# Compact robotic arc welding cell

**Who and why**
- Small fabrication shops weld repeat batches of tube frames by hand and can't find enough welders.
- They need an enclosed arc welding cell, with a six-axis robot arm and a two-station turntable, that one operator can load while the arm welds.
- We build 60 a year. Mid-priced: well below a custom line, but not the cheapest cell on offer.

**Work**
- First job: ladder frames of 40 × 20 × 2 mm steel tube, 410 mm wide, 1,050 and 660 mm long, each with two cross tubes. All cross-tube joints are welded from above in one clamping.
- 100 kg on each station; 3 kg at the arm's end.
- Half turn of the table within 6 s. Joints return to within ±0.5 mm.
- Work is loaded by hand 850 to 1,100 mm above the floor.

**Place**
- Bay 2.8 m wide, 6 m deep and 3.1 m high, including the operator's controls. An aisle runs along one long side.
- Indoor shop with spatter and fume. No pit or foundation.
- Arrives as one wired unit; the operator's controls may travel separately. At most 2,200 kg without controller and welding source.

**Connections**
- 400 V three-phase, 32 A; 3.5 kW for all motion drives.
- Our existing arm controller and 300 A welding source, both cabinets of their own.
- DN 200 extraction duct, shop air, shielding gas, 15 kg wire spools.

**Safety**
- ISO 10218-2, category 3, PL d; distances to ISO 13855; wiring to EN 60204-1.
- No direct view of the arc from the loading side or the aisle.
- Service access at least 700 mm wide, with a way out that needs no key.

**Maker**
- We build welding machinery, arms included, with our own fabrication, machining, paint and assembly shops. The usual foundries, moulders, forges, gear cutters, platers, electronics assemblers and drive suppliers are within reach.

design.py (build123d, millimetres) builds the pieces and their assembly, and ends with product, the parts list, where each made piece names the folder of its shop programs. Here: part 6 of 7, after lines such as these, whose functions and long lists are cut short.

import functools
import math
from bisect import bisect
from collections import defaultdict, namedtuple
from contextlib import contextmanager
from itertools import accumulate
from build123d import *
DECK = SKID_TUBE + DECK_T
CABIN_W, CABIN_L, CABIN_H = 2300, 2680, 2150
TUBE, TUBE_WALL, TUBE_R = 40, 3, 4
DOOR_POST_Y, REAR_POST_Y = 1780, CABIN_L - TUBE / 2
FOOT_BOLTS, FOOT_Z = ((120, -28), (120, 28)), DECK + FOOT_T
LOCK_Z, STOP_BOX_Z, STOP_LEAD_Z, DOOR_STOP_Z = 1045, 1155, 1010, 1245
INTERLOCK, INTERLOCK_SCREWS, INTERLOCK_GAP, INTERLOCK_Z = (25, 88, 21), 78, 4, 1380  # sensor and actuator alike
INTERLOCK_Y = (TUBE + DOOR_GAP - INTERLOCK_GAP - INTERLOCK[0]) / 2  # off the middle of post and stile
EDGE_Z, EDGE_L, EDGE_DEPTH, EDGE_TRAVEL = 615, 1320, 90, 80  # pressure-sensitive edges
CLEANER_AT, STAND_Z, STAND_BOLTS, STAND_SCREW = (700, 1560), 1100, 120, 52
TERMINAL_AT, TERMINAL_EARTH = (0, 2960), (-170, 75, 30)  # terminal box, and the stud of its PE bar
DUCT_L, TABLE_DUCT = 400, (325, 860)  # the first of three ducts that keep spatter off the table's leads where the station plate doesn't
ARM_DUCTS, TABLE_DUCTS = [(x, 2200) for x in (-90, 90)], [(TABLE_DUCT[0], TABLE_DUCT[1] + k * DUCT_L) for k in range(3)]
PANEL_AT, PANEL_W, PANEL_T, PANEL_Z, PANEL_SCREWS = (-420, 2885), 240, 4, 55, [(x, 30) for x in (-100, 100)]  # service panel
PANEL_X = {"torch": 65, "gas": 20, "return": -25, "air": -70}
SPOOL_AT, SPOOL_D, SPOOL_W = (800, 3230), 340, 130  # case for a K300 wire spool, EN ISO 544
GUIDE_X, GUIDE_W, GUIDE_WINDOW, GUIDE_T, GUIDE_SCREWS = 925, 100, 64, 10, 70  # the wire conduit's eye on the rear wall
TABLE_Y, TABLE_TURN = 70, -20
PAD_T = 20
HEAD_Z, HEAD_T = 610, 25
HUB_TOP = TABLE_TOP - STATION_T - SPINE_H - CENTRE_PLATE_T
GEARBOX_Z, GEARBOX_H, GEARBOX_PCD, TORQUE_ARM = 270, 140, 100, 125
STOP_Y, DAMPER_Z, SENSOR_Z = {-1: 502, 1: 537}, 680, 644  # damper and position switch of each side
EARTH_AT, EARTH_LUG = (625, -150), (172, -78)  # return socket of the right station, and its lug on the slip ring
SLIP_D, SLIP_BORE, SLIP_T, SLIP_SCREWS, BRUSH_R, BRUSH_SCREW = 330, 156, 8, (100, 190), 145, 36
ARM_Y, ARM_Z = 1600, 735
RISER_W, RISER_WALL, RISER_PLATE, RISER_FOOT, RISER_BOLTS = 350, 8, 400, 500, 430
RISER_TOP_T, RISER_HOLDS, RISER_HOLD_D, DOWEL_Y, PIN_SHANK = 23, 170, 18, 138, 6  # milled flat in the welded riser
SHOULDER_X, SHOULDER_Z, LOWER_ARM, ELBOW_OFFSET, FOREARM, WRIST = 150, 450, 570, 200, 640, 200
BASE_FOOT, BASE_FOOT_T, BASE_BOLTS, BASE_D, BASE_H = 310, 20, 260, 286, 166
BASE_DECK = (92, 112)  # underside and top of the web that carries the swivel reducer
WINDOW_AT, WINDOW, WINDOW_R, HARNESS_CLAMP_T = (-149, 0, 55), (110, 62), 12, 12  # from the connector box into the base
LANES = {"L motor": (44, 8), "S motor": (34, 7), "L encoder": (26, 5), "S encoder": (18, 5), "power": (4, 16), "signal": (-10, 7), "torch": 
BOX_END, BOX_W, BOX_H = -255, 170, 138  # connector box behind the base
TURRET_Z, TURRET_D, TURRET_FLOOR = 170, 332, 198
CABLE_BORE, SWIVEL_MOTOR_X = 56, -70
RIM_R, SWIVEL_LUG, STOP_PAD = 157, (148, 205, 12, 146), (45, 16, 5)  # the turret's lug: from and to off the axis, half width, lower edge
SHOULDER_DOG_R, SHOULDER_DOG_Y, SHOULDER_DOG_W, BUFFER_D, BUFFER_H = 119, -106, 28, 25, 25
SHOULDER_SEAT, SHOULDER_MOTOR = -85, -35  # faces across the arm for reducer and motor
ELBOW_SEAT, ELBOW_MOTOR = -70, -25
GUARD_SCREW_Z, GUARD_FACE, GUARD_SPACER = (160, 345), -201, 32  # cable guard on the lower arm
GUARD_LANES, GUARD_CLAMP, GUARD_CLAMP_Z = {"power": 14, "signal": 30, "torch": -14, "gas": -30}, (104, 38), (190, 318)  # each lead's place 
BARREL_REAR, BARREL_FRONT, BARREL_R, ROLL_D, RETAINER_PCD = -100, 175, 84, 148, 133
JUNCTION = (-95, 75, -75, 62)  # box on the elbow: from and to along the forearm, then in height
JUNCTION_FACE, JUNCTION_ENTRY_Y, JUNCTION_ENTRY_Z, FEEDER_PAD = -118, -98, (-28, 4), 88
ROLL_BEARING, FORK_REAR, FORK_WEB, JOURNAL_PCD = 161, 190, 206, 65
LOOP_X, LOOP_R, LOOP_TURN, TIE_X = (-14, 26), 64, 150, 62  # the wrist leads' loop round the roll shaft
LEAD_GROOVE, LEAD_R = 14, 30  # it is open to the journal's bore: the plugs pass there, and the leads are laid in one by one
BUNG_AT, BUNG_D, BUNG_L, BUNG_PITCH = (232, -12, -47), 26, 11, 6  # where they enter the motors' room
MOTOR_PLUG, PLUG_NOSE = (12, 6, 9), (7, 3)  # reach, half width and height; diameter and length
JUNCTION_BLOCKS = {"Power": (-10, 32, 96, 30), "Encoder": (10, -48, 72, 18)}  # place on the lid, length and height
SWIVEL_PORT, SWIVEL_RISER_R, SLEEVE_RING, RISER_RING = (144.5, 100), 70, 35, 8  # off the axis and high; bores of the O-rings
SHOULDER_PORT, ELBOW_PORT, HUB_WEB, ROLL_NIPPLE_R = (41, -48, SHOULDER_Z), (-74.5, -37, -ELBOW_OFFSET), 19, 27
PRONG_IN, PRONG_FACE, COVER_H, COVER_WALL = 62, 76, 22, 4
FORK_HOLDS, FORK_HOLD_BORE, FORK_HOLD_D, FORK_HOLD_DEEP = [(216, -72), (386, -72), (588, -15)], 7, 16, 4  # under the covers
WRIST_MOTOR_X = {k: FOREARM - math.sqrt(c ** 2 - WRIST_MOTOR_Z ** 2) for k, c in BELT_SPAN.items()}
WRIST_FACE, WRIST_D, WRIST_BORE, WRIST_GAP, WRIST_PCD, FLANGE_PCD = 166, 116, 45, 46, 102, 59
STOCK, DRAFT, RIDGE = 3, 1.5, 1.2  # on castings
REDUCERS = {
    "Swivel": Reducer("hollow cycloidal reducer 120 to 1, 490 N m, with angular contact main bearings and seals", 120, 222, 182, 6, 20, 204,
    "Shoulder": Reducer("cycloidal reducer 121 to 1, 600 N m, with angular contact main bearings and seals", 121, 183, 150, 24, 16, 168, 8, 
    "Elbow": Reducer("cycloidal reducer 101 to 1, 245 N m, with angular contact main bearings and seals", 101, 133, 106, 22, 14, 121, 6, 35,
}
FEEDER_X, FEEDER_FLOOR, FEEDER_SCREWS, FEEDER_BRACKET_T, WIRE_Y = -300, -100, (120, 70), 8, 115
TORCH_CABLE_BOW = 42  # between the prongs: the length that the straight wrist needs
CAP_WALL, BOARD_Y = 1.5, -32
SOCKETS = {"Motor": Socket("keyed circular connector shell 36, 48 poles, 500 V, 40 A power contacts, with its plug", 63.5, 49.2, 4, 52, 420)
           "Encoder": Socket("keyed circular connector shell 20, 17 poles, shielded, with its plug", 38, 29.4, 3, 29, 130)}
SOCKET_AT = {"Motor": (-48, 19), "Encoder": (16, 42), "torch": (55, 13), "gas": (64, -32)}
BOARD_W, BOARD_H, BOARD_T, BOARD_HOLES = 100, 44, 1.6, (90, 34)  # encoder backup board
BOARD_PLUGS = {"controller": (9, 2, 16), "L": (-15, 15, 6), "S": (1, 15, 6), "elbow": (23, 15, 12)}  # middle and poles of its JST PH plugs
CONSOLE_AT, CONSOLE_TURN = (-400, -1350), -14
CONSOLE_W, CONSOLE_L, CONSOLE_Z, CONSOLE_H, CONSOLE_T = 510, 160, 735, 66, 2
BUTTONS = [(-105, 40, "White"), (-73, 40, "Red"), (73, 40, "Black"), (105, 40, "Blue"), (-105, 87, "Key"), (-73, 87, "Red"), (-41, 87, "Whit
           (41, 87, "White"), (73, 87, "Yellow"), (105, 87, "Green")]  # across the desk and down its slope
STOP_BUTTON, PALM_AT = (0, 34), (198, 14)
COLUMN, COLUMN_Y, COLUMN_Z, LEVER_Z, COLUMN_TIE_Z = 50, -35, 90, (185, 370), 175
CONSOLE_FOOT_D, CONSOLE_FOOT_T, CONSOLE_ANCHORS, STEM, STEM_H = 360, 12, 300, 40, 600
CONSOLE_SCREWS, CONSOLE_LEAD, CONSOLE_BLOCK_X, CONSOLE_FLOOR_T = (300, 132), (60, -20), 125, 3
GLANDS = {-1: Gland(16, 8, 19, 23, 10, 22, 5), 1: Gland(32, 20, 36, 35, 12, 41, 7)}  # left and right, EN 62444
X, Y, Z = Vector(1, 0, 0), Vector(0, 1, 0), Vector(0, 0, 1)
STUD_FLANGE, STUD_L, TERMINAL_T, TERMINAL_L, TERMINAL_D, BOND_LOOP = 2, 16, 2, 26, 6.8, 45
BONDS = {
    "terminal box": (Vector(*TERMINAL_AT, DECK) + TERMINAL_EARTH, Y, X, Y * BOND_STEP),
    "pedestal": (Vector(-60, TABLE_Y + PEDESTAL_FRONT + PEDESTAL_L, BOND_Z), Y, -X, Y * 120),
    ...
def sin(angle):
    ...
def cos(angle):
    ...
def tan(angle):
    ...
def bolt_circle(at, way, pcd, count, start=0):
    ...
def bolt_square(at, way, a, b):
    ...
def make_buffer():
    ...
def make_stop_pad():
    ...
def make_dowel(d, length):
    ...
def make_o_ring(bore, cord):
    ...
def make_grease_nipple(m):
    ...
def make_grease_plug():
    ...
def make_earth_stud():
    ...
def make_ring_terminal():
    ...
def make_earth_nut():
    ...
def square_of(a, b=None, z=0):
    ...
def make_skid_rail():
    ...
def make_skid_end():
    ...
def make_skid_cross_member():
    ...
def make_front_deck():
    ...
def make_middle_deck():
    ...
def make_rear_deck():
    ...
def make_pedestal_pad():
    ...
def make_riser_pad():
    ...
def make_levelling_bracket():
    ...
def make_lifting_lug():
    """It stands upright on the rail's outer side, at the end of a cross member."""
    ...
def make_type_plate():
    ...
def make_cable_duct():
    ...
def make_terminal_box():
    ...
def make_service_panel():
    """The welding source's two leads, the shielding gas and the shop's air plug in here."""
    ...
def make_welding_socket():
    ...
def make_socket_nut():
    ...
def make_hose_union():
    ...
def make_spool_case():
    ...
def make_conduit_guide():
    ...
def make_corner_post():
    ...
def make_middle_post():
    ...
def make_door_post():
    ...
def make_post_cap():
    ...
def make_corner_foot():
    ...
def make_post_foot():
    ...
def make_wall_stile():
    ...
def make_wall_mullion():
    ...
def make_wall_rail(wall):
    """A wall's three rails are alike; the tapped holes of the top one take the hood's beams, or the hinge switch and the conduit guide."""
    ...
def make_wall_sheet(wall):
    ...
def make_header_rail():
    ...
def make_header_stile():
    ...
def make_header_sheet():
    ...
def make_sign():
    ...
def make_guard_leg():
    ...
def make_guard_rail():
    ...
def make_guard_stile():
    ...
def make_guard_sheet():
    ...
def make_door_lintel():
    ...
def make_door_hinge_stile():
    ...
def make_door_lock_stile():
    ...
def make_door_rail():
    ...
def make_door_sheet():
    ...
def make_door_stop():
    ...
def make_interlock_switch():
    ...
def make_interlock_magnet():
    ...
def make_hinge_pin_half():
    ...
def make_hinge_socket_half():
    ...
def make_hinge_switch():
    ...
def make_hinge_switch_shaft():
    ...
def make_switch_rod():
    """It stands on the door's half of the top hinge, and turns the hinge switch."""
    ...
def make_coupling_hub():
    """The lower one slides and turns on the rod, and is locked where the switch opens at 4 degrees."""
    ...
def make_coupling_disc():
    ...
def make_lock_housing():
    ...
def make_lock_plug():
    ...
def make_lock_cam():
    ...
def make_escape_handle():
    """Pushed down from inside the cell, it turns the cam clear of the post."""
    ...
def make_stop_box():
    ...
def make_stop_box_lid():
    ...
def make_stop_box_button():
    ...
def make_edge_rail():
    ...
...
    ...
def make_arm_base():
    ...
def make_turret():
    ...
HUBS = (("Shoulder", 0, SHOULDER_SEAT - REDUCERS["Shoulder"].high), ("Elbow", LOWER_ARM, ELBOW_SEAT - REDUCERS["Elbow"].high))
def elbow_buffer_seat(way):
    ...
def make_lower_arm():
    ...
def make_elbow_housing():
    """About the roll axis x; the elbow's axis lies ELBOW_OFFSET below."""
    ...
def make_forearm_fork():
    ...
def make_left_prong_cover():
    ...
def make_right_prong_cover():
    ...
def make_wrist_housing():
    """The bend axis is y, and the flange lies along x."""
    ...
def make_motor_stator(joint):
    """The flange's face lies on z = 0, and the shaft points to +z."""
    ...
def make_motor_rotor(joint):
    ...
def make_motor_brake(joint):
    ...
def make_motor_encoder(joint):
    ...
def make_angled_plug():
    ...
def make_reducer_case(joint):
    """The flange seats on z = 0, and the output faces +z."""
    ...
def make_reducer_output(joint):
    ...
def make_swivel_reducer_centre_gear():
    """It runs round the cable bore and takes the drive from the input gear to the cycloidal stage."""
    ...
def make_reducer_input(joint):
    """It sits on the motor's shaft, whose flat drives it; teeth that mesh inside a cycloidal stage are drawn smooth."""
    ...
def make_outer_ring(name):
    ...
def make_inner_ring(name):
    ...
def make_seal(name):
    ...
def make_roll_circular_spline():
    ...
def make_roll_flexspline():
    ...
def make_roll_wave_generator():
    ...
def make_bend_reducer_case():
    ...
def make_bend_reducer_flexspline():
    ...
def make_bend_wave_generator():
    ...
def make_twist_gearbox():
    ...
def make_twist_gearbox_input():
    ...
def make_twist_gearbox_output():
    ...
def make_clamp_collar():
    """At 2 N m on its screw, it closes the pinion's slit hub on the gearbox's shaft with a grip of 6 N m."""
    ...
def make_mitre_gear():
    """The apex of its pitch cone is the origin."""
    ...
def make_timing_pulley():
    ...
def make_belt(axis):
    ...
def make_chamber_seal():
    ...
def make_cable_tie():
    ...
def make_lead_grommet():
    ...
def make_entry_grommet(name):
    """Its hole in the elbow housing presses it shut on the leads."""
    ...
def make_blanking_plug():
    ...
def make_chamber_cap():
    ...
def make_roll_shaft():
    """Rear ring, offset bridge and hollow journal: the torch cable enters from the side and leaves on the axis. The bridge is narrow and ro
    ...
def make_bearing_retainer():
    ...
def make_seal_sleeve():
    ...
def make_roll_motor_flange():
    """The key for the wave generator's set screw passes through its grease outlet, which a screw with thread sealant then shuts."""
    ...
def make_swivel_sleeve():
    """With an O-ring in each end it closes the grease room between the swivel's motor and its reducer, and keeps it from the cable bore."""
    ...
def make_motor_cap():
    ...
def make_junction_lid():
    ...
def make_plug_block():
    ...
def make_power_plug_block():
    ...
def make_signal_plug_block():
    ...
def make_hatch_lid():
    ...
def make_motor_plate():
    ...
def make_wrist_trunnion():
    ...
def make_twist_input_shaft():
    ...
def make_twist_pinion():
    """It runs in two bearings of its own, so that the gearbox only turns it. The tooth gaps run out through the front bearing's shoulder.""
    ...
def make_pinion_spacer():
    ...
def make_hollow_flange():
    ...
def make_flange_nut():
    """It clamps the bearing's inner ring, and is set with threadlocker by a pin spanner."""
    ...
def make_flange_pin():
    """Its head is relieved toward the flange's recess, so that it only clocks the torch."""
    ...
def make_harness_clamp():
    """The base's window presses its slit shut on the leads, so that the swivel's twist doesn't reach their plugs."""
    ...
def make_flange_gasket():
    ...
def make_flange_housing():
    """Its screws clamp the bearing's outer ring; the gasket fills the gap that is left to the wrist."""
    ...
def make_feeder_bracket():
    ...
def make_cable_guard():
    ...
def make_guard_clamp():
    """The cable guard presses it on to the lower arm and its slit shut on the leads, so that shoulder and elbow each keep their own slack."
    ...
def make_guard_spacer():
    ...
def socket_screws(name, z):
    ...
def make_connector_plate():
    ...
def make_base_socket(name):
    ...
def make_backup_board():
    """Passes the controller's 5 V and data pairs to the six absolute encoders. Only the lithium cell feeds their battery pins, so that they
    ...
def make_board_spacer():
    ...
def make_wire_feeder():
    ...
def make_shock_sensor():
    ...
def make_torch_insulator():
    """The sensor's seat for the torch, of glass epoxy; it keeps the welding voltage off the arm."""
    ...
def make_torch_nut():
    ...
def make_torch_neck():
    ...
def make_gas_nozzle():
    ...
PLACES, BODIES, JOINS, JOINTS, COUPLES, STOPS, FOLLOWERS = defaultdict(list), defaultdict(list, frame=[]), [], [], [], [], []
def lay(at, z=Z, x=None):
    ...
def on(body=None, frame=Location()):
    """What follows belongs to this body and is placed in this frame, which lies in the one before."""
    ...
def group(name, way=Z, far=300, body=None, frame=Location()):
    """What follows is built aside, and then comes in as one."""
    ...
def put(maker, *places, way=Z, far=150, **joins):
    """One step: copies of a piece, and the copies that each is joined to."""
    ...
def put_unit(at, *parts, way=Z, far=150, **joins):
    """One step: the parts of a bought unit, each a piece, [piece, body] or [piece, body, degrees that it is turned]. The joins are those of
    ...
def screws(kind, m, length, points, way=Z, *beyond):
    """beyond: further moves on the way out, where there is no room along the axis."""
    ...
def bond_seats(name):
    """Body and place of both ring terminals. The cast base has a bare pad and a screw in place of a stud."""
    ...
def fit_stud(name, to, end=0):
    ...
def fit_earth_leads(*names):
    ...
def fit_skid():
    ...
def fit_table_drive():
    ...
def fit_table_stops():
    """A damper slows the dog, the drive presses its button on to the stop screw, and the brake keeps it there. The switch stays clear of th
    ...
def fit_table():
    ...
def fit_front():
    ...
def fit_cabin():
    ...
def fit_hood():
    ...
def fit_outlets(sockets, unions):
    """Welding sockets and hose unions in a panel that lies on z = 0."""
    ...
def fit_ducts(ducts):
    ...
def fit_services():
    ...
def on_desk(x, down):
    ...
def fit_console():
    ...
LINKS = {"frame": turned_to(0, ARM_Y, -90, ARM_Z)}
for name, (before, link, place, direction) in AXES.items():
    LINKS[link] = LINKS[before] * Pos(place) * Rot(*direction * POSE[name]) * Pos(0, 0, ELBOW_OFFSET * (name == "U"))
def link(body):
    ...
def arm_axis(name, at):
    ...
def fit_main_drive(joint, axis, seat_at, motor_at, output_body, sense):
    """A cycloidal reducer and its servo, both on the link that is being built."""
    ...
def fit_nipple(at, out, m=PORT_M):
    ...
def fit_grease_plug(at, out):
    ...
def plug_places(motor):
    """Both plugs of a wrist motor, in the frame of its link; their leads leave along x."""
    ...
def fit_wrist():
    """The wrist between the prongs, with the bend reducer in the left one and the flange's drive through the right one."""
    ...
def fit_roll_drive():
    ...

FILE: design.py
def fit_upper_arm():
    housing = put(make_elbow_housing)
    fit_main_drive("Elbow", "U", lay((0, ELBOW_SEAT, -ELBOW_OFFSET), -Y), lay((0, ELBOW_MOTOR, -ELBOW_OFFSET), -Y, -X), "lower arm", 1)
    fit_nipple(ELBOW_PORT, -X)
    fit_roll_drive()
    with link("forearm"):
        fork = put(make_forearm_fork, way=X)
        for way in (Y, -Y):
            put(make_blanking_plug, lay(way * PRONG_FACE + Vector(FORK_HOLDS[-1][0], 0, FORK_HOLDS[-1][1]), way), way=way, far=20, press=fork)
        screws("Cap screw", 6, 25, bolt_circle((FORK_WEB, 0, 0), X, JOURNAL_PCD, 8, 22.5), X)
        put(make_lead_grommet, Pos(BUNG_AT), way=[Z * 30, X * 120, Z * 120], press=fork)
        fit_wrist()
    put((make_entry_grommet, "Loop"), lay((LOOP_X[0], -BARREL_R, 0), Y), way=-Y, far=60, snap=housing)
    for name, z in zip(("Power", "Signal"), JUNCTION_ENTRY_Z):
        put((make_entry_grommet, name), lay((JUNCTION[0] - JUNCTION_ENTRY_Y * tan(DRAFT), JUNCTION_ENTRY_Y, z), X), way=-X, far=30, press=housing)
    with group("junction lid", far=60, frame=lay((0, JUNCTION_FACE, 0), -Y)):
        put(make_junction_lid)
        for maker, (x, y, *_) in zip((make_power_plug_block, make_signal_plug_block), JUNCTION_BLOCKS.values()):
            put(maker, lay((x, y, 0), -Z), way=-Z)
        screws("Button screw", 4, 10, block_screws(3))
    screws("Button screw", 5, 12, junction_screws(JUNCTION_FACE - 3), -Y)
    put(make_feeder_bracket, lay((0, FEEDER_PAD, 0), Y, -Z), way=Y, far=250)
    screws("Cap screw", 6, 20, feeder_pad_screws(FEEDER_PAD + FEEDER_BRACKET_T), Y)
    put(make_wire_feeder, Pos(FEEDER_X, 0, 0), far=250)
    screws("Cap screw", 6, 20, bolt_square((FEEDER_X, 25, FEEDER_FLOOR - FEEDER_BRACKET_T), Z, *FEEDER_SCREWS), -Z)
    with link("flange"), on(frame=lay((WRIST, 0, 0), X)):
        put_unit(Location(), make_shock_sensor, make_torch_insulator)
        screws("Cap screw", 5, 20, bolt_circle((0, 0, 12), Z, FLANGE_PCD, 4, 45))
        put_unit(Location(), make_torch_nut, make_torch_neck, make_gas_nozzle)


CONNECTORS = lay((BOX_END, 0, BOX_H / 2), -X, -Y)


def fit_arm():
    with group("riser"):
        column = put(make_riser_column, Pos(0, 0, DECK + PAD_T - ARM_Z), weld=put(make_riser_foot, Pos(0, 0, DECK - ARM_Z)))
        top = put(make_riser_top, Pos(0, 0, -RISER_TOP_T), weld=column)
        fit_stud("riser", column)
    screws("Hex bolt", 16, 50, square_of(RISER_BOLTS, z=DECK + PAD_T - ARM_Z))
    put((make_dowel, 12, 24), Pos(0, -DOWEL_Y, -12), press=top)
    put(make_diamond_pin, Pos(0, DOWEL_Y), press=top)
    with group("arm"):
        base = put(make_arm_base)
        fit_nipple(Vector(0, *SWIVEL_PORT), Y)
        fit_grease_plug((0, -SWIVEL_PORT[0], SWIVEL_PORT[1]), -Y)
        with link("turret"), group("turret"):
            turret = put(make_turret)
            inner, outer, half, low = SWIVEL_LUG
            for way in (Y, -Y):
                put(make_stop_pad, lay(way * half + Vector((inner + outer) / 2, 0, low + 2 + STOP_PAD[1] / 2), way), way=way, far=30, glue=turret)
            fit_main_drive("Swivel", "S", lay((0, 0, TURRET_Z), -Z), lay((SWIVEL_MOTOR_X, 0, TURRET_FLOOR), -Z, -X), "frame", 1)
            fit_main_drive("Shoulder", "L", lay((SHOULDER_X, SHOULDER_SEAT, SHOULDER_Z), -Y), lay((SHOULDER_X, SHOULDER_MOTOR, SHOULDER_Z), -Y, Z), "lower arm", -1)
            fit_nipple(SHOULDER_PORT, -X)
        screws("Cap screw", 10, 30, output_bolts("Swivel", (0, 0, BASE_DECK[0]), Z), -Z)
        with link("lower arm"):
            with group("lower arm", -Y):
                put(make_lower_arm)
                for _, z, y in HUBS:
                    fit_grease_plug((0, y - HUB_WEB, z), -Y)
                for way in (X, -X):
                    put(make_buffer, lay(way * SHOULDER_DOG_W / 2 + Vector(0, SHOULDER_DOG_Y, SHOULDER_DOG_R), way), way=way)
                for way in (X, -X):
                    put(make_buffer, lay(elbow_buffer_seat(way), way), way=way)
            screws("Cap screw", 10, 30, output_bolts("Shoulder", (0, SHOULDER_SEAT - REDUCERS["Shoulder"].high - 16, 0), Y), -Y)
            with link("elbow"), group("upper arm", Y):
                fit_upper_arm()
            screws("Cap screw", 8, 30, output_bolts("Elbow", (0, ELBOW_SEAT - REDUCERS["Elbow"].high - 16, LOWER_ARM), Y), -Y)
            put(make_guard_spacer, *[lay((0, GUARD_FACE, z), -Y) for z in GUARD_SCREW_Z], way=-Y)
            clamps = put(make_guard_clamp, *[Pos(0, GUARD_FACE - GUARD_SPACER / 2, z) for z in GUARD_CLAMP_Z], way=-Y)
            put(make_cable_guard, lay((0, GUARD_FACE - GUARD_SPACER, 0), -Y), way=-Y, clamp=clamps)
            screws("Button screw", 6, 45, [(0, GUARD_FACE - GUARD_SPACER - 2, z) for z in GUARD_SCREW_Z], -Y)
        put(make_harness_clamp, lay(WINDOW_AT, X, Y), way=-X, press=base)
        with on(frame=CONNECTORS):
            with group("connector plate", far=80):
                fit_stud("connector plate", put(make_connector_plate))
                for name, socket in SOCKETS.items():
                    put((make_base_socket, name), Pos(*SOCKET_AT[name], PANEL_T))
                    screws("Cap screw", socket.screw, 8, socket_screws(name, PANEL_T + 4))
                fit_outlets([SOCKET_AT["torch"]], [SOCKET_AT["gas"]])
                put(make_board_spacer, *[Pos(p) for p in bolt_square((0, BOARD_Y, -6), Z, *BOARD_HOLES)], way=-Z)
                put(make_backup_board, lay((0, BOARD_Y, -6), -Z), way=-Z)
                screws("Cap screw", 3, 12, bolt_square((0, BOARD_Y, -6 - BOARD_T), Z, *BOARD_HOLES), -Z)
        screws("Button screw", 5, 12, connector_screws(BOX_END - 4), -X)
    for way in (Y, -Y):
        screws("Hex bolt", 16, 45, [p for p in square_of(BASE_BOLTS, z=BASE_FOOT_T) if p.dot(way) > 0], Z, way * 300)
    fit_earth_leads("riser", "arm base", "connector plate")
    for name, at in (("S", (0, 0, TURRET_Z)), ("L", (0, SHOULDER_SEAT, 0)), ("U", (0, ELBOW_SEAT, -ELBOW_OFFSET)), ("R", (ROLL_BEARING, 0, 0)), ("B", (0, 0, 0)), ("T", (WRIST_FACE, 0, 0))):
        arm_axis(name, at)


TABLE, CONSOLE = turned_to(0, TABLE_Y, TABLE_TURN), turned_to(*CONSOLE_AT, CONSOLE_TURN)


def fit_cell():
    fit_skid()
    with on(frame=Pos(0, TABLE_Y)):
        fit_table_drive()
        fit_table_stops()
    fit_ducts(TABLE_DUCTS)
    fit_front()
    with on("table", TABLE):
        fit_table()
    with link("frame"):
        fit_arm()
    fit_cabin()
    fit_services()
    fit_hood()
    with on(frame=CONSOLE):
        fit_console()


# ---------------------------------------------------------------- cables
CABLES = []


def via(body, *points, frame=None):
    """Corners of a cable's way, given on a link of the arm or in another frame."""
    return [(body, ((frame or LINKS[body]) * Pos(p)).position) for p in points]


def fixed(*points):
    return [("frame", Vector(p)) for p in points]


def cable(d, corners, finish="black rubber", bend=5):
    """A cable that rounds its corners with so many diameters' radius, or as many as there is room for."""
    runs = [b - a for (_, a), (_, b) in zip(corners, corners[1:])]
    turns = [0, *[tan(a.get_angle(b) / 2) for a, b in zip(runs, runs[1:])], 0]
    room = [(run.length - 0.5) / (a + b) for run, a, b in zip(runs, turns, turns[1:])]
    through = [(*corners[0], runs[0])]
    for k, (body, corner) in enumerate(corners[1:-1]):
        back = min(bend * d, *room[k:k + 2]) * turns[k + 1]
        through += [(body, corner + run.normalized() * side * back, run) for side, run in zip((-1, 1), runs[k:k + 2])]
    through.append((*corners[-1], runs[-1]))
    CABLES.append({"d": d, "finish": finish, "through": [[body, [round(v, 2) for v in at], [round(v, 4) for v in way.normalized()]] for body, at, way in through]})


def on_plate(name, depth, across=0, up=0):
    """A point of the arm's frame, so far inside a socket of the connector plate."""
    x, y = SOCKET_AT[name]
    return BOX_END + depth, across - x, BOX_H / 2 + y + up


def on_board(name, depth):
    x, y, _ = BOARD_PLUGS[name]
    return BOX_END + 8 + depth, -x, BOX_H / 2 + BOARD_Y - y


def from_signal_block(k):
    """The start of a lead at this plug of the encoders' block, which keeps close to the lid and away from the power leads."""
    x, z, length, _ = JUNCTION_BLOCKS["Encoder"]
    return [(x - length / 2 + 10 + 12 * k, JUNCTION_FACE + 6, z + 10 + up) for up in (0, 46 - 8 * k)]


def into_plug(motor, encoder, *outs):
    """Points so far before a wrist motor's plug, and on it."""
    reach, _, high = MOTOR_PLUG
    return [(plug_places(motor)[encoder] * Pos(reach + out, 0, high / 2)).position for out in (*outs, 0)]


def wire_arm():  # inside the links
    (harness_z, lead_z), y, outside = JUNCTION_ENTRY_Z, JUNCTION_ENTRY_Y, GUARD_FACE - GUARD_SPACER / 2
    from_socket = lambda name, depth=12, *aside: [on_plate(name, depth, *aside), on_plate(name, 40, *aside)]
    from_board = lambda name, lane: [on_board(name, 0), on_board(name, 22), (-195, lane, 38)]
    size = lambda lead: LANES[lead][1]

    def through_swivel(start, lead, x1, y1):
        (x, _, z), lane = WINDOW_AT, LANES[lead][0]
        return via("frame", *start, (x - 24, lane, z), (x + 25, lane, z), (x1 - 64, (lane + y1) / 2, 36), (x1, y1, 36)) + via("turret", (x1, y1, 280 if y1 < 0 else 225))

    def to_turret(start, lead, x1, y1, *further):
        cable(size(lead), through_swivel(start, lead, x1, y1) + via("turret", *further))

    def to_elbow(start, lead, x1, y1, *further):
        """Through the swivel, out of the turret's side and up behind the cable guard."""
        side = GUARD_LANES[lead]
        cable(size(lead), through_swivel(start, lead, x1, y1) + via("turret", (x1, outside - side / 2, 280), (SHOULDER_X + side - 25, outside, 330 - side))
              + via("lower arm", (side, outside, 20), (side, outside, LOWER_ARM + side - 10)) + via("elbow", *further))

    rear, top = SWIVEL_MOTOR_X - 80, SHOULDER_Z + 71
    to_turret(from_socket("Motor", 12, 4, 12), "S motor", -13, 14, (-13, 46, 255), (rear, 46, 309), (rear, 0, 309), (SWIVEL_MOTOR_X - 48, 0, 309))
    to_turret(from_socket("Motor", 12, 10, -4), "L motor", 0, 12, (-21, 42, 320), (-21, 42, 420), (60, 42, top), (SHOULDER_X - 21, 42, top))
    to_turret(from_board("S", 12), "S encoder", -6, 22, (-6, 52, 285), (rear, 50, 371), (rear, 0, 371), (SWIVEL_MOTOR_X - 44, 0, 371))
    to_turret(from_board("L", 24), "L encoder", 10, 18, (-19, 51, 325), (-19, 51, 420), (60, 111, top - 5), (SHOULDER_X - 6, 111, top - 5))
    cable(7, via("frame", on_plate("Encoder", 12), on_plate("Encoder", 44), on_board("controller", 36), on_board("controller", 0)))
    to_elbow(from_socket("Motor", 12, -12, 0), "power", 7, -8, (-152, outside, harness_z), (-152, y, harness_z), (-20, y, harness_z), (-5, y, 22))
    to_elbow(from_board("elbow", -12), "signal", 19, -8, (-135, outside, lead_z + 4), (-135, y - 4, lead_z + 4), (-76, y - 4, lead_z + 4), *from_signal_block(0)[::-1])
    for name, x1, y1, x in (("torch", -10, -8, 76), ("gas", -22, -6, 54)):
        to_elbow(from_socket(name, 20), name, x1, y1, (FEEDER_X + x, outside - 16, 40), (FEEDER_X + x, -25, 40))
    cable(22, via("elbow", (FEEDER_X + 115, WIRE_Y, 0), (52, WIRE_Y, 0), (118, 0, 0)) + via("forearm", (FOREARM - 240, 0, 0), (FOREARM - 20, 0, TORCH_CABLE_BOW))
          + via("wrist", (85, 0, 0), (WRIST + 58, 0, 0)))

    def from_block(x, dy, dz, back):
        return via("elbow", (x, y + dy - 5, 22), (x - 8, y + dy, lead_z + dz), (back, y + dy, lead_z + dz))

    cable(6, from_block(-40, -4, -4, -180) + via("elbow", (-180, y, -160), (-120, 53, -ELBOW_OFFSET), (-48, 53, -ELBOW_OFFSET)))
    cable(5, via("elbow", *from_signal_block(1), (-76, y + 4, lead_z - 4), (-125, y + 4, lead_z - 4), (-125, -78, -28), (-125, -70, -140), (-125, 111, -ELBOW_OFFSET), (-44, 111, -ELBOW_OFFSET)))
    cable(5, from_block(-50, 4, 4, -135) + via("elbow", (-210, -130, 110), (FEEDER_X, 0, 150), (FEEDER_X, 25, 77)), bend=16)
    cable(4, via("elbow", (-55, -110, 22), (-60, -108, 4), (-60, -56, 4), *into_plug("R", False, 14)))
    cable(4, via("elbow", *from_signal_block(2), (-60, -108, -4), (-60, -56, -4), (-128, -38, 0), *into_plug("R", True, 12)))
    for i, j, axis, pole in ((1, -1, "B", 3), (1, 1, "B", 0), (-1, -1, "T", 0), (-1, 1, "T", 4)):
        wire_wrist(i, j, axis, pole)


def wire_wrist(i, j, motor, pole):
    """A lead, at (i, j) in its bundle of four; pole is an encoder's plug on the signal block. It runs round the roll shaft and back, so that the bend rolls along as the shaft turns,
    then inside the bridge, along the journal's groove and down through the grommet."""
    a, b = 2 * i, 2 * j
    (x0, x1), r, y, hole = LOOP_X, LOOP_R + b, b - LEAD_R - 2, Vector(BUNG_AT) + Vector(i, j) * BUNG_PITCH / 2
    round_shaft = lambda along, angle: (along, -r * cos(angle), -r * sin(angle))
    start, end = from_signal_block(pole) if pole else [(x0 + a + 20, -110 + b, 22)], into_plug(motor, bool(pole), 17)
    under = [(x, 4 * j, end[0].Z) for x in (hole.X, WRIST_MOTOR_X["B"] + 14)] if motor == "T" else []
    cable(4, via("elbow", *start, (x0 + a, -106 + b, -b), (x0 + a, -r - 2, -b), *[round_shaft(x0 + a, angle) for angle in range(30, LOOP_TURN + 1, 30)])
          + via("forearm", *[round_shaft(x1 - a, angle) for angle in range(LOOP_TURN, 59, -30)], (x1 - a + 4, y, a), (hole.X, y, a), hole + Z * (BUNG_L + 10), hole - Z * 9, *under, *end))


def to_terminal_box(d, lane, start):
    """Along the deck at x = lane, then through the nearer duct or, beside a wall, round to the box's end."""
    z, side, (_, y) = DECK + d / 2, math.copysign(1, lane), TERMINAL_AT
    if abs(lane) > 500:
        return fixed((lane, start, z), (lane, y + abs(lane) - 900, z + 8), (side * 200, y + abs(lane) - 900, z + 8))
    x = lane - side * 210
    return fixed((lane, start, z), (lane, 1730 + abs(lane) / 2, z), (x, 1800 + abs(lane) / 2, z), (x, y - 75, z + 6))


def to_panel(d, lane, name):
    """Through the left duct to the back of the service panel."""
    x, y, turn = PANEL_AT[0] + PANEL_X[name], PANEL_AT[1], 2480 + PANEL_X[name] / 2
    return fixed((lane, turn, DECK + d / 2), (x, turn + 200, DECK + d / 2), (x, y - 80, DECK + PANEL_Z), (x, y - 20, DECK + PANEL_Z))


def wire_cell():  # behind the walls
    for name, d, out, lane in (("Motor", 18, 54, -60), ("Encoder", 12, 54, -76), ("torch", 16, 54, -91), ("gas", 6, 26, -104)):
        down = via("frame", on_plate(name, -out), on_plate(name, -out - 4 * d)) + fixed((lane, ARM_Y + 340, DECK + d / 2))
        cable(d, down + (to_panel(d, lane, name) if name in PANEL_X else fixed((lane, TERMINAL_AT[1] - 75, DECK + 18))))
    for x, d, lane in ((165, 8, TABLE_DUCT[0] - 15), (200, 12, TABLE_DUCT[0])):
        top = GEARBOX_Z + GEARBOX_H + 22
        cable(d, fixed((x, TABLE_Y - 75, top), (x, TABLE_Y - 75, top + 50), (lane, 230, top + 50)) + to_terminal_box(d, lane, 600), "grey plastic")
    for side in (-1, 1):
        x, y = -side * 34, TABLE_Y + STOP_Y[side]
        cable(5, fixed((x, y, SENSOR_Z - 9), (x, y, DECK + 2.5)) + to_terminal_box(5, TABLE_DUCT[0] - 31 - 4 * side, y))
    (u, v), (lug_u, lug_v), lug_z = EARTH_AT, EARTH_LUG, HUB_TOP + 9.5
    for side in (-1, 1):  # welding return, 70 mm2
        cable(16, via("table", (side * (u - 20), v, 680), (side * 400, v, 680), (side * (lug_u + 110), lug_v, lug_z), (side * (lug_u + 48), lug_v, lug_z), frame=TABLE))
    y, z, lane = TABLE_Y + BRUSH_R, HEAD_Z + HEAD_T + 24, -118
    cable(16, fixed((0, y + 22, z), (0, y + 110, z), (-230, y + 150, z), (-230, y + 250, DECK + 8), (-330, 800, DECK + 8), (-330, 1890, DECK + 8), (lane, 1950, DECK + 8)) + to_panel(16, lane, "return"))
    for side in (-1, 1):
        x = side * (CABIN_W / 2 - TUBE - 62)
        cable(5, fixed((x, 43, EDGE_Z + 25), (x, 70, EDGE_Z + 25), (x, 200, DECK + 2.5)) + to_terminal_box(5, side * 945, 200))
    x = TUBE - CABIN_W / 2
    cable(6, fixed((x - TUBE - 16, DOOR_POST_Y, STOP_BOX_Z - 82), (x - TUBE - 22, DOOR_POST_Y, STOP_LEAD_Z), (x + 24, DOOR_POST_Y, STOP_LEAD_Z), (x + 24, DOOR_POST_Y, FOOT_Z + 14)) + to_terminal_box(6, -920, DOOR_POST_Y))
    y = DOOR_POST_Y + INTERLOCK_Y
    cable(5, fixed((x + 12, y, INTERLOCK_Z - INTERLOCK[1] / 2), (x + 12, y, FOOT_Z + 16)) + to_terminal_box(5, -932, y))
    cable(5, fixed((x, CABIN_L + 2, CABIN_H + 33), (x, CABIN_L + 30, CABIN_H + 33), (x, CABIN_L + 30, DECK + 2.5)) + to_terminal_box(5, -958, CABIN_L + 30))
    x, y = CLEANER_AT
    cable(8, fixed((x + 9, y + 65, STAND_Z + 105), (x + 9, y + 110, DECK + 4)) + to_terminal_box(8, 860, y + 110))
    air, z = PANEL_AT[0] + PANEL_X["air"], DECK + PANEL_Z
    cable(8, fixed((x - 9, y + 65, STAND_Z + 105), (x - 9, y + 110, DECK + 4), (x - 9, 2600, DECK + 4), (200, 2600, z), (air, 2600, z), (air, PANEL_AT[1] - 20, z)), "#9fd4ea plastic")
    x, y, z = SPOOL_AT[0], SPOOL_AT[1] + SPOOL_D / 2 - 25, CABIN_H + GUIDE_W / 2 - 20  # the wire's conduit slides through its guide, and its slack hangs behind the wall
    cable(12, fixed((x, y, STAND_Z + SPOOL_D + 80), (x, y, 1950), (x - 400, y - 100, 1950), (x - 400, y - 200, 1250), (GUIDE_X, CABIN_L + 220, 1250), (GUIDE_X, CABIN_L + 220, z), (GUIDE_X, CABIN_L - 250, z))
          + via("elbow", (FEEDER_X - 300, WIRE_Y, 0), (FEEDER_X - 105, WIRE_Y, 0)), "black plastic", 16)


def wire_console():
    """Each cable's sheath ends in its gland, and its cores go on to the block of its side: emergency stop and key switch on the left, all else on the right."""
    (x, y), inside = CONSOLE_LEAD, CONSOLE * Pos(0, 0, CONSOLE_Z)
    for side, cores, finish, lane in ((-1, 5, "#9fd4ea plastic", 890), (1, 9, "white plastic", 915)):
        d, mouth, row = GLANDS[side].cable, (side * x, y, GLANDS[side].stub - CONSOLE_FLOOR_T), side * (CONSOLE_BLOCK_X - 5)
        down = (COLUMN + d) / 2 if side > 0 else -45
        cable(d, via("frame", mouth, (side * x, y, -70), (down, y, -200), (down, y, CONSOLE_FOOT_T + 30 - CONSOLE_Z), frame=inside)
              + fixed((CONSOLE_AT[0] + lane - 640, CONSOLE_AT[1] + 230, d / 2), (lane, -220, d / 2), (lane, -50, DECK + 40)) + to_terminal_box(d, lane, 250), finish)
        cable(cores, via("frame", mouth, (side * x, y, 50), (row, 0, 50), (row, 0, 18), frame=inside))
    (u, v), z = PALM_AT, CONSOLE_H - 36
    cable(3, via("frame", (u, v, z), (u, v, 10), (CONSOLE_BLOCK_X + 10, v, 10), frame=inside))
    cable(3, via("frame", (-u, v, z), (-u, v, 14), (-u, 58, 14), (90, 58, 14), (90, 25, 10), (CONSOLE_BLOCK_X - 10, 25, 10), frame=inside))
    for k, (across, down, *cap) in enumerate([STOP_BUTTON] + BUTTONS):
        pole = Vector((CONSOLE_BLOCK_X + 5) * (-1 if cap in ([], ["Key"]) else 1), 8 * k - 40, 18)
        cable(3, via("frame", (0, 0, -36), (0, 0, -52), frame=inside * on_desk(across, down)) + via("frame", pole + Z * 18, pole, frame=inside))


def wire_earth():
    for name in [*BONDS, "door"]:
        near, far = ([via(body, (TERMINAL_L + out, 0, TERMINAL_D / 2), frame=seat_at)[0] for out in (0, BOND_LOOP)] for body, seat_at in bond_seats(name))
        cable(6, near + far[::-1], "#b8c832 plastic")


if __name__ == "__main__":
    fit_cell()
    wire_arm()
    wire_cell()
    wire_console()
    wire_earth()
    assembly = Compound(children=[
        *[at * make_skid_rail() for at in PLACES["Skid rail"]],  # Skid rail
        *[at * make_skid_end() for at in PLACES["Skid end"]],  # Skid end
        *[at * make_skid_cross_member() for at in PLACES["Skid cross member"]],  # Skid cross member
        *[at * make_pedestal_pad() for at in PLACES["Pedestal pad"]],  # Pedestal pad
        *[at * make_riser_pad() for at in PLACES["Riser pad"]],  # Riser pad
        *[at * make_front_deck() for at in PLACES["Front deck"]],  # Front deck
        *[at * make_earth_stud() for at in PLACES["Earth stud"]],  # Earth stud
        *[at * make_middle_deck() for at in PLACES["Middle deck"]],  # Middle deck
        *[at * make_rear_deck() for at in PLACES["Rear deck"]],  # Rear deck
        *[at * make_levelling_bracket() for at in PLACES["Levelling bracket"]],  # Levelling bracket
        *[at * make_lifting_lug() for at in PLACES["Lifting lug"]],  # Lifting lug
        *[at * make_type_plate() for at in PLACES["Type plate"]],  # Type plate
        *[at * make_pedestal_foot() for at in PLACES["Pedestal foot"]],  # Pedestal foot
        *[at * make_pedestal_column() for at in PLACES["Pedestal column"]],  # Pedestal column
        *[at * make_pillow_pack() for at in PLACES["Pillow pack"]],  # Pillow pack
        *[at * make_torque_lug() for at in PLACES["Torque lug"]],  # Torque lug
        *[at * make_pedestal_head() for at in PLACES["Pedestal head"]],  # Pedestal head
        *[at * make_stop_head() for at in PLACES["Stop head"]],  # Stop head
        *[at * make_column_bush() for at in PLACES["Column bush"]],  # Column bush
        *[at * make_ring_terminal() for at in PLACES["Ring terminal"]],  # Ring terminal
        *[at * make_earth_nut() for at in PLACES["Earth nut"]],  # Earth nut
        *[at * make_table_hub() for at in PLACES["Table hub"]],  # Table hub
        *[at * make_table_bearing_inner_ring() for at in PLACES["Table bearing inner ring"]],  # Table bearing inner ring
        *[at * make_table_bearing_outer_ring() for at in PLACES["Table bearing outer ring"]],  # Table bearing outer ring
        *[at * make_table_shaft() for at in PLACES["Table shaft"]],  # Table shaft
        *[at * make_pillow_block_insert() for at in PLACES["Pillow block insert"]],  # Pillow block insert
        *[at * make_pillow_block() for at in PLACES["Pillow block"]],  # Pillow block
        *[at * make_shaft_key() for at in PLACES["Shaft key"]],  # Shaft key
        *[at * make_gearmotor_hollow_shaft() for at in PLACES["Gearmotor hollow shaft"]],  # Gearmotor hollow shaft
        *[at * make_gearmotor() for at in PLACES["Gearmotor"]],  # Gearmotor
        *[at * make_gearmotor_rotor() for at in PLACES["Gearmotor rotor"]],  # Gearmotor rotor
        *[at * make_pillow_shim() for at in PLACES["Pillow shim"]],  # Pillow shim
        *[at * make_shaft_washer() for at in PLACES["Shaft washer"]],  # Shaft washer
        *[at * make_torque_arm() for at in PLACES["Torque arm"]],  # Torque arm

        *[at * make_torque_bush() for at in PLACES["Torque bush"]],  # Torque bush
        *[at * make_lug_shim() for at in PLACES["Lug shim"]],  # Lug shim
        *[at * make_earth_brush() for at in PLACES["Earth brush"]],  # Earth brush
        *[at * make_stop_screw() for at in PLACES["Stop screw"]],  # Stop screw
        *[at * make_position_switch() for at in PLACES["Position switch"]],  # Position switch
        *[at * make_damper_body() for at in PLACES["Damper body"]],  # Damper body
        *[at * make_damper_plunger() for at in PLACES["Damper plunger"]],  # Damper plunger
        *[at * make_corner_post() for at in PLACES["Corner post"]],  # Corner post
        *[at * make_corner_foot() for at in PLACES["Corner foot"]],  # Corner foot
        *[at * make_post_cap() for at in PLACES["Post cap"]],  # Post cap
        *[at * make_header_rail() for at in PLACES["Header rail"]],  # Header rail
        *[at * make_header_stile() for at in PLACES["Header stile"]],  # Header stile
        *[at * make_header_sheet() for at in PLACES["Header sheet"]],  # Header sheet
        *[at * make_guard_rail() for at in PLACES["Guard rail"]],  # Guard rail
        *[at * make_guard_stile() for at in PLACES["Guard stile"]],  # Guard stile
        *[at * make_guard_sheet() for at in PLACES["Guard sheet"]],  # Guard sheet
        *[at * make_guard_leg() for at in PLACES["Guard leg"]],  # Guard leg
        *[at * make_sign() for at in PLACES["Sign"]],  # Sign
        *[at * make_slip_ring() for at in PLACES["Slip ring"]],  # Slip ring
        *[at * make_table_centre_plate() for at in PLACES["Table centre plate"]],  # Table centre plate
        *[at * make_table_spine() for at in PLACES["Table spine"]],  # Table spine
        *[at * make_table_tie() for at in PLACES["Table tie"]],  # Table tie
        *[at * make_divider_foot() for at in PLACES["Divider foot"]],  # Divider foot
        *[at * make_table_cross_beam() for at in PLACES["Table cross beam"]],  # Table cross beam
        *[at * make_table_outer_beam() for at in PLACES["Table outer beam"]],  # Table outer beam
        *[at * make_station_seat() for at in PLACES["Station seat"]],  # Station seat
        *[at * make_stop_dog() for at in PLACES["Stop dog"]],  # Stop dog
        *[at * make_rest_button() for at in PLACES["Rest button"]],  # Rest button
        *[at * make_table_rail() for at in PLACES["Table rail"]],  # Table rail
        *[at * make_divider_post() for at in PLACES["Divider post"]],  # Divider post
        *[at * make_cable_lug() for at in PLACES["Cable lug"]],  # Cable lug
        *[at * make_station_plate("Left") for at in PLACES["Left station plate"]],  # Left station plate
        *[at * make_rail_support() for at in PLACES["Rail support"]],  # Rail support
        *[at * make_fixture_rail() for at in PLACES["Fixture rail"]],  # Fixture rail
        *[at * make_work_rest() for at in PLACES["Work rest"]],  # Work rest
        *[at * make_stop_angle() for at in PLACES["Stop angle"]],  # Stop angle
        *[at * make_copper_pad() for at in PLACES["Copper pad"]],  # Copper pad
        *[at * make_earth_socket() for at in PLACES["Earth socket"]],  # Earth socket
        *[at * make_work_tube("Cross", 330) for at in PLACES["Cross work tube"]],  # Cross work tube
        *[at * make_work_tube("Long", 1050) for at in PLACES["Long work tube"]],  # Long work tube
        *[at * make_clamp_block() for at in PLACES["Clamp block"]],  # Clamp block
        *[at * make_toggle_clamp_base() for at in PLACES["Toggle clamp base"]],  # Toggle clamp base
        *[at * make_toggle_clamp_lever() for at in PLACES["Toggle clamp lever"]],  # Toggle clamp lever
        *[at * make_toggle_clamp_grip() for at in PLACES["Toggle clamp grip"]],  # Toggle clamp grip
        *[at * make_station_plate("Right") for at in PLACES["Right station plate"]],  # Right station plate
        *[at * make_work_tube("Short", 660) for at in PLACES["Short work tube"]],  # Short work tube
        *[at * make_divider_inner_stile() for at in PLACES["Divider inner stile"]],  # Divider inner stile
        *[at * make_divider_rail() for at in PLACES["Divider rail"]],  # Divider rail
        *[at * make_divider_outer_stile() for at in PLACES["Divider outer stile"]],  # Divider outer stile
        *[at * make_divider_sheet() for at in PLACES["Divider sheet"]],  # Divider sheet
        *[at * make_divider_shim() for at in PLACES["Divider shim"]],  # Divider shim
        *[at * make_outer_flap() for at in PLACES["Outer flap"]],  # Outer flap
        *[at * make_flap_strip() for at in PLACES["Flap strip"]],  # Flap strip
        *[at * make_inner_flap() for at in PLACES["Inner flap"]],  # Inner flap
        *[at * make_riser_foot() for at in PLACES["Riser foot"]],  # Riser foot
        *[at * make_riser_column() for at in PLACES["Riser column"]],  # Riser column
        *[at * make_riser_top() for at in PLACES["Riser top"]],  # Riser top
        *[at * make_diamond_pin() for at in PLACES["Diamond pin"]],  # Diamond pin
        *[at * make_arm_base() for at in PLACES["Arm base"]],  # Arm base
        *[at * make_grease_nipple(10) for at in PLACES["Grease nipple M10"]],  # Grease nipple M10
        *[at * make_grease_plug() for at in PLACES["Grease plug"]],  # Grease plug
        *[at * make_turret() for at in PLACES["Turret"]],  # Turret
        *[at * make_stop_pad() for at in PLACES["Stop pad"]],  # Stop pad
        *[at * make_reducer_case("Swivel") for at in PLACES["Swivel reducer case"]],  # Swivel reducer case
        *[at * make_reducer_output("Swivel") for at in PLACES["Swivel reducer output"]],  # Swivel reducer output
        *[at * make_swivel_reducer_centre_gear() for at in PLACES["Swivel reducer centre gear"]],  # Swivel reducer centre gear
        *[at * make_o_ring(8, 2) for at in PLACES["O ring 8x2"]],  # O ring 8x2
        *[at * make_swivel_sleeve() for at in PLACES["Swivel sleeve"]],  # Swivel sleeve
        *[at * make_o_ring(35, 2) for at in PLACES["O ring 35x2"]],  # O ring 35x2
        *[at * make_motor_stator("Swivel") for at in PLACES["Swivel motor stator"]],  # Swivel motor stator
        *[at * make_motor_rotor("Swivel") for at in PLACES["Swivel motor rotor"]],  # Swivel motor rotor
        *[at * make_motor_brake("Swivel") for at in PLACES["Swivel motor brake"]],  # Swivel motor brake
        *[at * make_motor_encoder("Swivel") for at in PLACES["Swivel motor encoder"]],  # Swivel motor encoder
        *[at * make_reducer_input("Swivel") for at in PLACES["Swivel reducer input gear"]],  # Swivel reducer input gear
        *[at * make_reducer_case("Shoulder") for at in PLACES["Shoulder reducer case"]],  # Shoulder reducer case
        *[at * make_reducer_output("Shoulder") for at in PLACES["Shoulder reducer output"]],  # Shoulder reducer output
        *[at * make_o_ring(40, 2) for at in PLACES["O ring 40x2"]],  # O ring 40x2
        *[at * make_o_ring(151, 2) for at in PLACES["O ring 151x2"]],  # O ring 151x2
        *[at * make_motor_stator("Shoulder") for at in PLACES["Shoulder motor stator"]],  # Shoulder motor stator
        *[at * make_motor_rotor("Shoulder") for at in PLACES["Shoulder motor rotor"]],  # Shoulder motor rotor
        *[at * make_motor_brake("Shoulder") for at in PLACES["Shoulder motor brake"]],  # Shoulder motor brake
        *[at * make_motor_encoder("Shoulder") for at in PLACES["Shoulder motor encoder"]],  # Shoulder motor encoder
        *[at * make_o_ring(111, 2) for at in PLACES["O ring 111x2"]],  # O ring 111x2
        *[at * make_reducer_input("Shoulder") for at in PLACES["Shoulder reducer input gear"]],  # Shoulder reducer input gear
        *[at * make_lower_arm() for at in PLACES["Lower arm"]],  # Lower arm
        *[at * make_buffer() for at in PLACES["Buffer"]],  # Buffer
        *[at * make_elbow_housing() for at in PLACES["Elbow housing"]],  # Elbow housing
        *[at * make_reducer_case("Elbow") for at in PLACES["Elbow reducer case"]],  # Elbow reducer case
        *[at * make_reducer_output("Elbow") for at in PLACES["Elbow reducer output"]],  # Elbow reducer output
        *[at * make_o_ring(34, 2) for at in PLACES["O ring 34x2"]],  # O ring 34x2
        *[at * make_o_ring(107, 2) for at in PLACES["O ring 107x2"]],  # O ring 107x2
        *[at * make_motor_stator("Elbow") for at in PLACES["Elbow motor stator"]],  # Elbow motor stator
        *[at * make_motor_rotor("Elbow") for at in PLACES["Elbow motor rotor"]],  # Elbow motor rotor
        *[at * make_motor_brake("Elbow") for at in PLACES["Elbow motor brake"]],  # Elbow motor brake
        *[at * make_motor_encoder("Elbow") for at in PLACES["Elbow motor encoder"]],  # Elbow motor encoder
        *[at * make_o_ring(71, 2) for at in PLACES["O ring 71x2"]],  # O ring 71x2
        *[at * make_reducer_input("Elbow") for at in PLACES["Elbow reducer input gear"]],  # Elbow reducer input gear
        *[at * make_roll_shaft() for at in PLACES["Roll shaft"]],  # Roll shaft
        *[at * make_outer_ring("Roll rear") for at in PLACES["Roll rear bearing outer ring"]],  # Roll rear bearing outer ring
        *[at * make_inner_ring("Roll rear") for at in PLACES["Roll rear bearing inner ring"]],  # Roll rear bearing inner ring
        *[at * make_outer_ring("Roll front") for at in PLACES["Roll front bearing outer ring"]],  # Roll front bearing outer ring
        *[at * make_inner_ring("Roll front") for at in PLACES["Roll front bearing inner ring"]],  # Roll front bearing inner ring
        *[at * make_seal_sleeve() for at in PLACES["Seal sleeve"]],  # Seal sleeve
        *[at * make_cable_tie() for at in PLACES["Cable tie"]],  # Cable tie
        *[at * make_bearing_retainer() for at in PLACES["Bearing retainer"]],  # Bearing retainer
        *[at * make_seal("Roll") for at in PLACES["Roll seal"]],  # Roll seal
        *[at * make_roll_flexspline() for at in PLACES["Roll flexspline"]],  # Roll flexspline
        *[at * make_roll_circular_spline() for at in PLACES["Roll circular spline"]],  # Roll circular spline
        *[at * make_roll_motor_flange() for at in PLACES["Roll motor flange"]],  # Roll motor flange
        *[at * make_grease_nipple(6) for at in PLACES["Grease nipple M6"]],  # Grease nipple M6
        *[at * make_o_ring(66, 1.5) for at in PLACES["O ring 66x1.5"]],  # O ring 66x1.5
        *[at * make_motor_stator("Wrist") for at in PLACES["Wrist motor stator"]],  # Wrist motor stator
        *[at * make_motor_rotor("Wrist") for at in PLACES["Wrist motor rotor"]],  # Wrist motor rotor
        *[at * make_motor_brake("Wrist") for at in PLACES["Wrist motor brake"]],  # Wrist motor brake
        *[at * make_motor_encoder("Wrist") for at in PLACES["Wrist motor encoder"]],  # Wrist motor encoder
        *[at * make_o_ring(31, 2) for at in PLACES["O ring 31x2"]],  # O ring 31x2
        *[at * make_roll_wave_generator() for at in PLACES["Roll wave generator"]],  # Roll wave generator
        *[at * make_angled_plug() for at in PLACES["Angled plug"]],  # Angled plug
        *[at * make_motor_cap() for at in PLACES["Motor cap"]],  # Motor cap
        *[at * make_forearm_fork() for at in PLACES["Forearm fork"]],  # Forearm fork
        *[at * make_blanking_plug() for at in PLACES["Blanking plug"]],  # Blanking plug
        *[at * make_lead_grommet() for at in PLACES["Lead grommet"]],  # Lead grommet
        *[at * make_entry_grommet("Loop") for at in PLACES["Loop grommet"]],  # Loop grommet
        *[at * make_entry_grommet("Power") for at in PLACES["Power grommet"]],  # Power grommet
        *[at * make_entry_grommet("Signal") for at in PLACES["Signal grommet"]],  # Signal grommet
        *[at * make_wrist_housing() for at in PLACES["Wrist housing"]],  # Wrist housing
        *[at * make_bend_reducer_case() for at in PLACES["Bend reducer case"]],  # Bend reducer case
        *[at * make_bend_reducer_flexspline() for at in PLACES["Bend reducer flexspline"]],  # Bend reducer flexspline
        *[at * make_bend_wave_generator() for at in PLACES["Bend wave generator"]],  # Bend wave generator
        *[at * make_timing_pulley() for at in PLACES["Timing pulley"]],  # Timing pulley
        *[at * make_chamber_cap() for at in PLACES["Chamber cap"]],  # Chamber cap
        *[at * make_twist_gearbox() for at in PLACES["Twist gearbox"]],  # Twist gearbox
        *[at * make_twist_gearbox_input() for at in PLACES["Twist gearbox input"]],  # Twist gearbox input
        *[at * make_twist_gearbox_output() for at in PLACES["Twist gearbox output"]],  # Twist gearbox output
        *[at * make_mitre_gear() for at in PLACES["Mitre gear"]],  # Mitre gear
        *[at * make_twist_pinion() for at in PLACES["Twist pinion"]],  # Twist pinion
        *[at * make_outer_ring("Pinion") for at in PLACES["Pinion bearing outer ring"]],  # Pinion bearing outer ring
        *[at * make_inner_ring("Pinion") for at in PLACES["Pinion bearing inner ring"]],  # Pinion bearing inner ring
        *[at * make_pinion_spacer() for at in PLACES["Pinion spacer"]],  # Pinion spacer
        *[at * make_clamp_collar() for at in PLACES["Clamp collar"]],  # Clamp collar
        *[at * make_flange_gasket() for at in PLACES["Flange gasket"]],  # Flange gasket
        *[at * make_flange_housing() for at in PLACES["Flange housing"]],  # Flange housing
        *[at * make_seal("Flange") for at in PLACES["Flange seal"]],  # Flange seal
        *[at * make_hollow_flange() for at in PLACES["Hollow flange"]],  # Hollow flange
        *[at * make_flange_pin() for at in PLACES["Flange pin"]],  # Flange pin
        *[at * make_outer_ring("Flange") for at in PLACES["Flange bearing outer ring"]],  # Flange bearing outer ring
        *[at * make_inner_ring("Flange") for at in PLACES["Flange bearing inner ring"]],  # Flange bearing inner ring
        *[at * make_flange_nut() for at in PLACES["Flange nut"]],  # Flange nut
        *[at * make_chamber_seal() for at in PLACES["Chamber seal"]],  # Chamber seal
        *[at * make_wrist_trunnion() for at in PLACES["Wrist trunnion"]],  # Wrist trunnion
        *[at * make_outer_ring("Bend") for at in PLACES["Bend bearing outer ring"]],  # Bend bearing outer ring
        *[at * make_inner_ring("Bend") for at in PLACES["Bend bearing inner ring"]],  # Bend bearing inner ring
        *[at * make_outer_ring("Input") for at in PLACES["Input bearing outer ring"]],  # Input bearing outer ring
        *[at * make_inner_ring("Input") for at in PLACES["Input bearing inner ring"]],  # Input bearing inner ring
        *[at * make_twist_input_shaft() for at in PLACES["Twist input shaft"]],  # Twist input shaft
        *[at * make_motor_plate() for at in PLACES["Motor plate"]],  # Motor plate
        *[at * make_belt("B") for at in PLACES["Bend belt"]],  # Bend belt
        *[at * make_left_prong_cover() for at in PLACES["Left prong cover"]],  # Left prong cover
        *[at * make_belt("T") for at in PLACES["Twist belt"]],  # Twist belt
        *[at * make_right_prong_cover() for at in PLACES["Right prong cover"]],  # Right prong cover
        *[at * make_hatch_lid() for at in PLACES["Hatch lid"]],  # Hatch lid
        *[at * make_junction_lid() for at in PLACES["Junction lid"]],  # Junction lid
        *[at * make_power_plug_block() for at in PLACES["Power plug block"]],  # Power plug block
        *[at * make_signal_plug_block() for at in PLACES["Signal plug block"]],  # Signal plug block
        *[at * make_plug_block() for at in PLACES["Plug block"]],  # Plug block
        *[at * make_feeder_bracket() for at in PLACES["Feeder bracket"]],  # Feeder bracket
        *[at * make_wire_feeder() for at in PLACES["Wire feeder"]],  # Wire feeder
        *[at * make_shock_sensor() for at in PLACES["Shock sensor"]],  # Shock sensor
        *[at * make_torch_insulator() for at in PLACES["Torch insulator"]],  # Torch insulator
        *[at * make_torch_nut() for at in PLACES["Torch nut"]],  # Torch nut
        *[at * make_torch_neck() for at in PLACES["Torch neck"]],  # Torch neck
        *[at * make_gas_nozzle() for at in PLACES["Gas nozzle"]],  # Gas nozzle
        *[at * make_guard_spacer() for at in PLACES["Guard spacer"]],  # Guard spacer
        *[at * make_guard_clamp() for at in PLACES["Guard clamp"]],  # Guard clamp
        *[at * make_cable_guard() for at in PLACES["Cable guard"]],  # Cable guard
        *[at * make_harness_clamp() for at in PLACES["Harness clamp"]],  # Harness clamp
        *[at * make_connector_plate() for at in PLACES["Connector plate"]],  # Connector plate
        *[at * make_base_socket("Motor") for at in PLACES["Motor socket"]],  # Motor socket
        *[at * make_base_socket("Encoder") for at in PLACES["Encoder socket"]],  # Encoder socket
        *[at * make_welding_socket() for at in PLACES["Welding socket"]],  # Welding socket
        *[at * make_socket_nut() for at in PLACES["Socket nut"]],  # Socket nut
        *[at * make_button_nut() for at in PLACES["Button nut"]],  # Button nut
        *[at * make_hose_union() for at in PLACES["Hose union"]],  # Hose union
        *[at * make_board_spacer() for at in PLACES["Board spacer"]],  # Board spacer
        *[at * make_backup_board() for at in PLACES["Backup board"]],  # Backup board
        *[at * make_door_post() for at in PLACES["Door post"]],  # Door post
        *[at * make_post_foot() for at in PLACES["Post foot"]],  # Post foot
        *[at * make_door_lintel() for at in PLACES["Door lintel"]],  # Door lintel
        *[at * make_door_stop() for at in PLACES["Door stop"]],  # Door stop
        *[at * make_door_hinge_stile() for at in PLACES["Door hinge stile"]],  # Door hinge stile
        *[at * make_door_rail() for at in PLACES["Door rail"]],  # Door rail
        *[at * make_door_lock_stile() for at in PLACES["Door lock stile"]],  # Door lock stile
        *[at * make_door_sheet() for at in PLACES["Door sheet"]],  # Door sheet
        *[at * make_hinge_pin_half() for at in PLACES["Hinge pin half"]],  # Hinge pin half
        *[at * make_hinge_socket_half() for at in PLACES["Hinge socket half"]],  # Hinge socket half
        *[at * make_switch_rod() for at in PLACES["Switch rod"]],  # Switch rod
        *[at * make_middle_post() for at in PLACES["Middle post"]],  # Middle post
        *[at * make_wall_stile() for at in PLACES["Wall stile"]],  # Wall stile
        *[at * make_wall_rail("Side") for at in PLACES["Side wall rail"]],  # Side wall rail
        *[at * make_wall_mullion() for at in PLACES["Wall mullion"]],  # Wall mullion
        *[at * make_wall_sheet("Side") for at in PLACES["Side wall sheet"]],  # Side wall sheet
        *[at * make_wall_rail("Short") for at in PLACES["Short wall rail"]],  # Short wall rail
        *[at * make_wall_sheet("Short") for at in PLACES["Short wall sheet"]],  # Short wall sheet
        *[at * make_wall_rail("Rear") for at in PLACES["Rear wall rail"]],  # Rear wall rail
        *[at * make_wall_sheet("Rear") for at in PLACES["Rear wall sheet"]],  # Rear wall sheet
        *[at * make_lock_housing() for at in PLACES["Lock housing"]],  # Lock housing
        *[at * make_lock_plug() for at in PLACES["Lock plug"]],  # Lock plug
        *[at * make_lock_cam() for at in PLACES["Lock cam"]],  # Lock cam
        *[at * make_escape_handle() for at in PLACES["Escape handle"]],  # Escape handle
        *[at * make_interlock_switch() for at in PLACES["Interlock switch"]],  # Interlock switch
        *[at * make_interlock_magnet() for at in PLACES["Interlock magnet"]],  # Interlock magnet
        *[at * make_stop_box() for at in PLACES["Stop box"]],  # Stop box
        *[at * make_stop_box_lid() for at in PLACES["Stop box lid"]],  # Stop box lid
        *[at * make_stop_box_button() for at in PLACES["Stop box button"]],  # Stop box button
        *[at * make_coupling_hub() for at in PLACES["Coupling hub"]],  # Coupling hub
        *[at * make_coupling_disc() for at in PLACES["Coupling disc"]],  # Coupling disc
        *[at * make_hinge_switch() for at in PLACES["Hinge switch"]],  # Hinge switch
        *[at * make_hinge_switch_shaft() for at in PLACES["Hinge switch shaft"]],  # Hinge switch shaft
        *[at * make_conduit_guide() for at in PLACES["Conduit guide"]],  # Conduit guide
        *[at * make_edge_rail() for at in PLACES["Edge rail"]],  # Edge rail
        *[at * make_safety_edge() for at in PLACES["Safety edge"]],  # Safety edge
        *[at * make_slit_bar() for at in PLACES["Slit bar"]],  # Slit bar
        *[at * make_slit_seal() for at in PLACES["Slit seal"]],  # Slit seal
        *[at * make_slit_strip() for at in PLACES["Slit strip"]],  # Slit strip
        *[at * make_stand_foot() for at in PLACES["Stand foot"]],  # Stand foot
        *[at * make_stand_post() for at in PLACES["Stand post"]],  # Stand post
        *[at * make_stand_top() for at in PLACES["Stand top"]],  # Stand top
        *[at * make_torch_cleaner() for at in PLACES["Torch cleaner"]],  # Torch cleaner
        *[at * make_spool_case() for at in PLACES["Spool case"]],  # Spool case
        *[at * make_terminal_box() for at in PLACES["Terminal box"]],  # Terminal box
        *[at * make_service_panel() for at in PLACES["Service panel"]],  # Service panel
        *[at * make_cable_duct() for at in PLACES["Cable duct"]],  # Cable duct
        *[at * make_hood_beam() for at in PLACES["Hood beam"]],  # Hood beam
        *[at * make_beam_cap() for at in PLACES["Beam cap"]],  # Beam cap
        *[at * make_beam_foot() for at in PLACES["Beam foot"]],  # Beam foot
        *[at * make_hood() for at in PLACES["Hood"]],  # Hood
        *[at * make_hood_end() for at in PLACES["Hood end"]],  # Hood end
        *[at * make_duct_spigot() for at in PLACES["Duct spigot"]],  # Duct spigot
        *[at * make_console_foot() for at in PLACES["Console foot"]],  # Console foot
        *[at * make_console_stem() for at in PLACES["Console stem"]],  # Console stem
        *[at * make_console_column() for at in PLACES["Console column"]],  # Console column
        *[at * make_console_floor() for at in PLACES["Console floor"]],  # Console floor
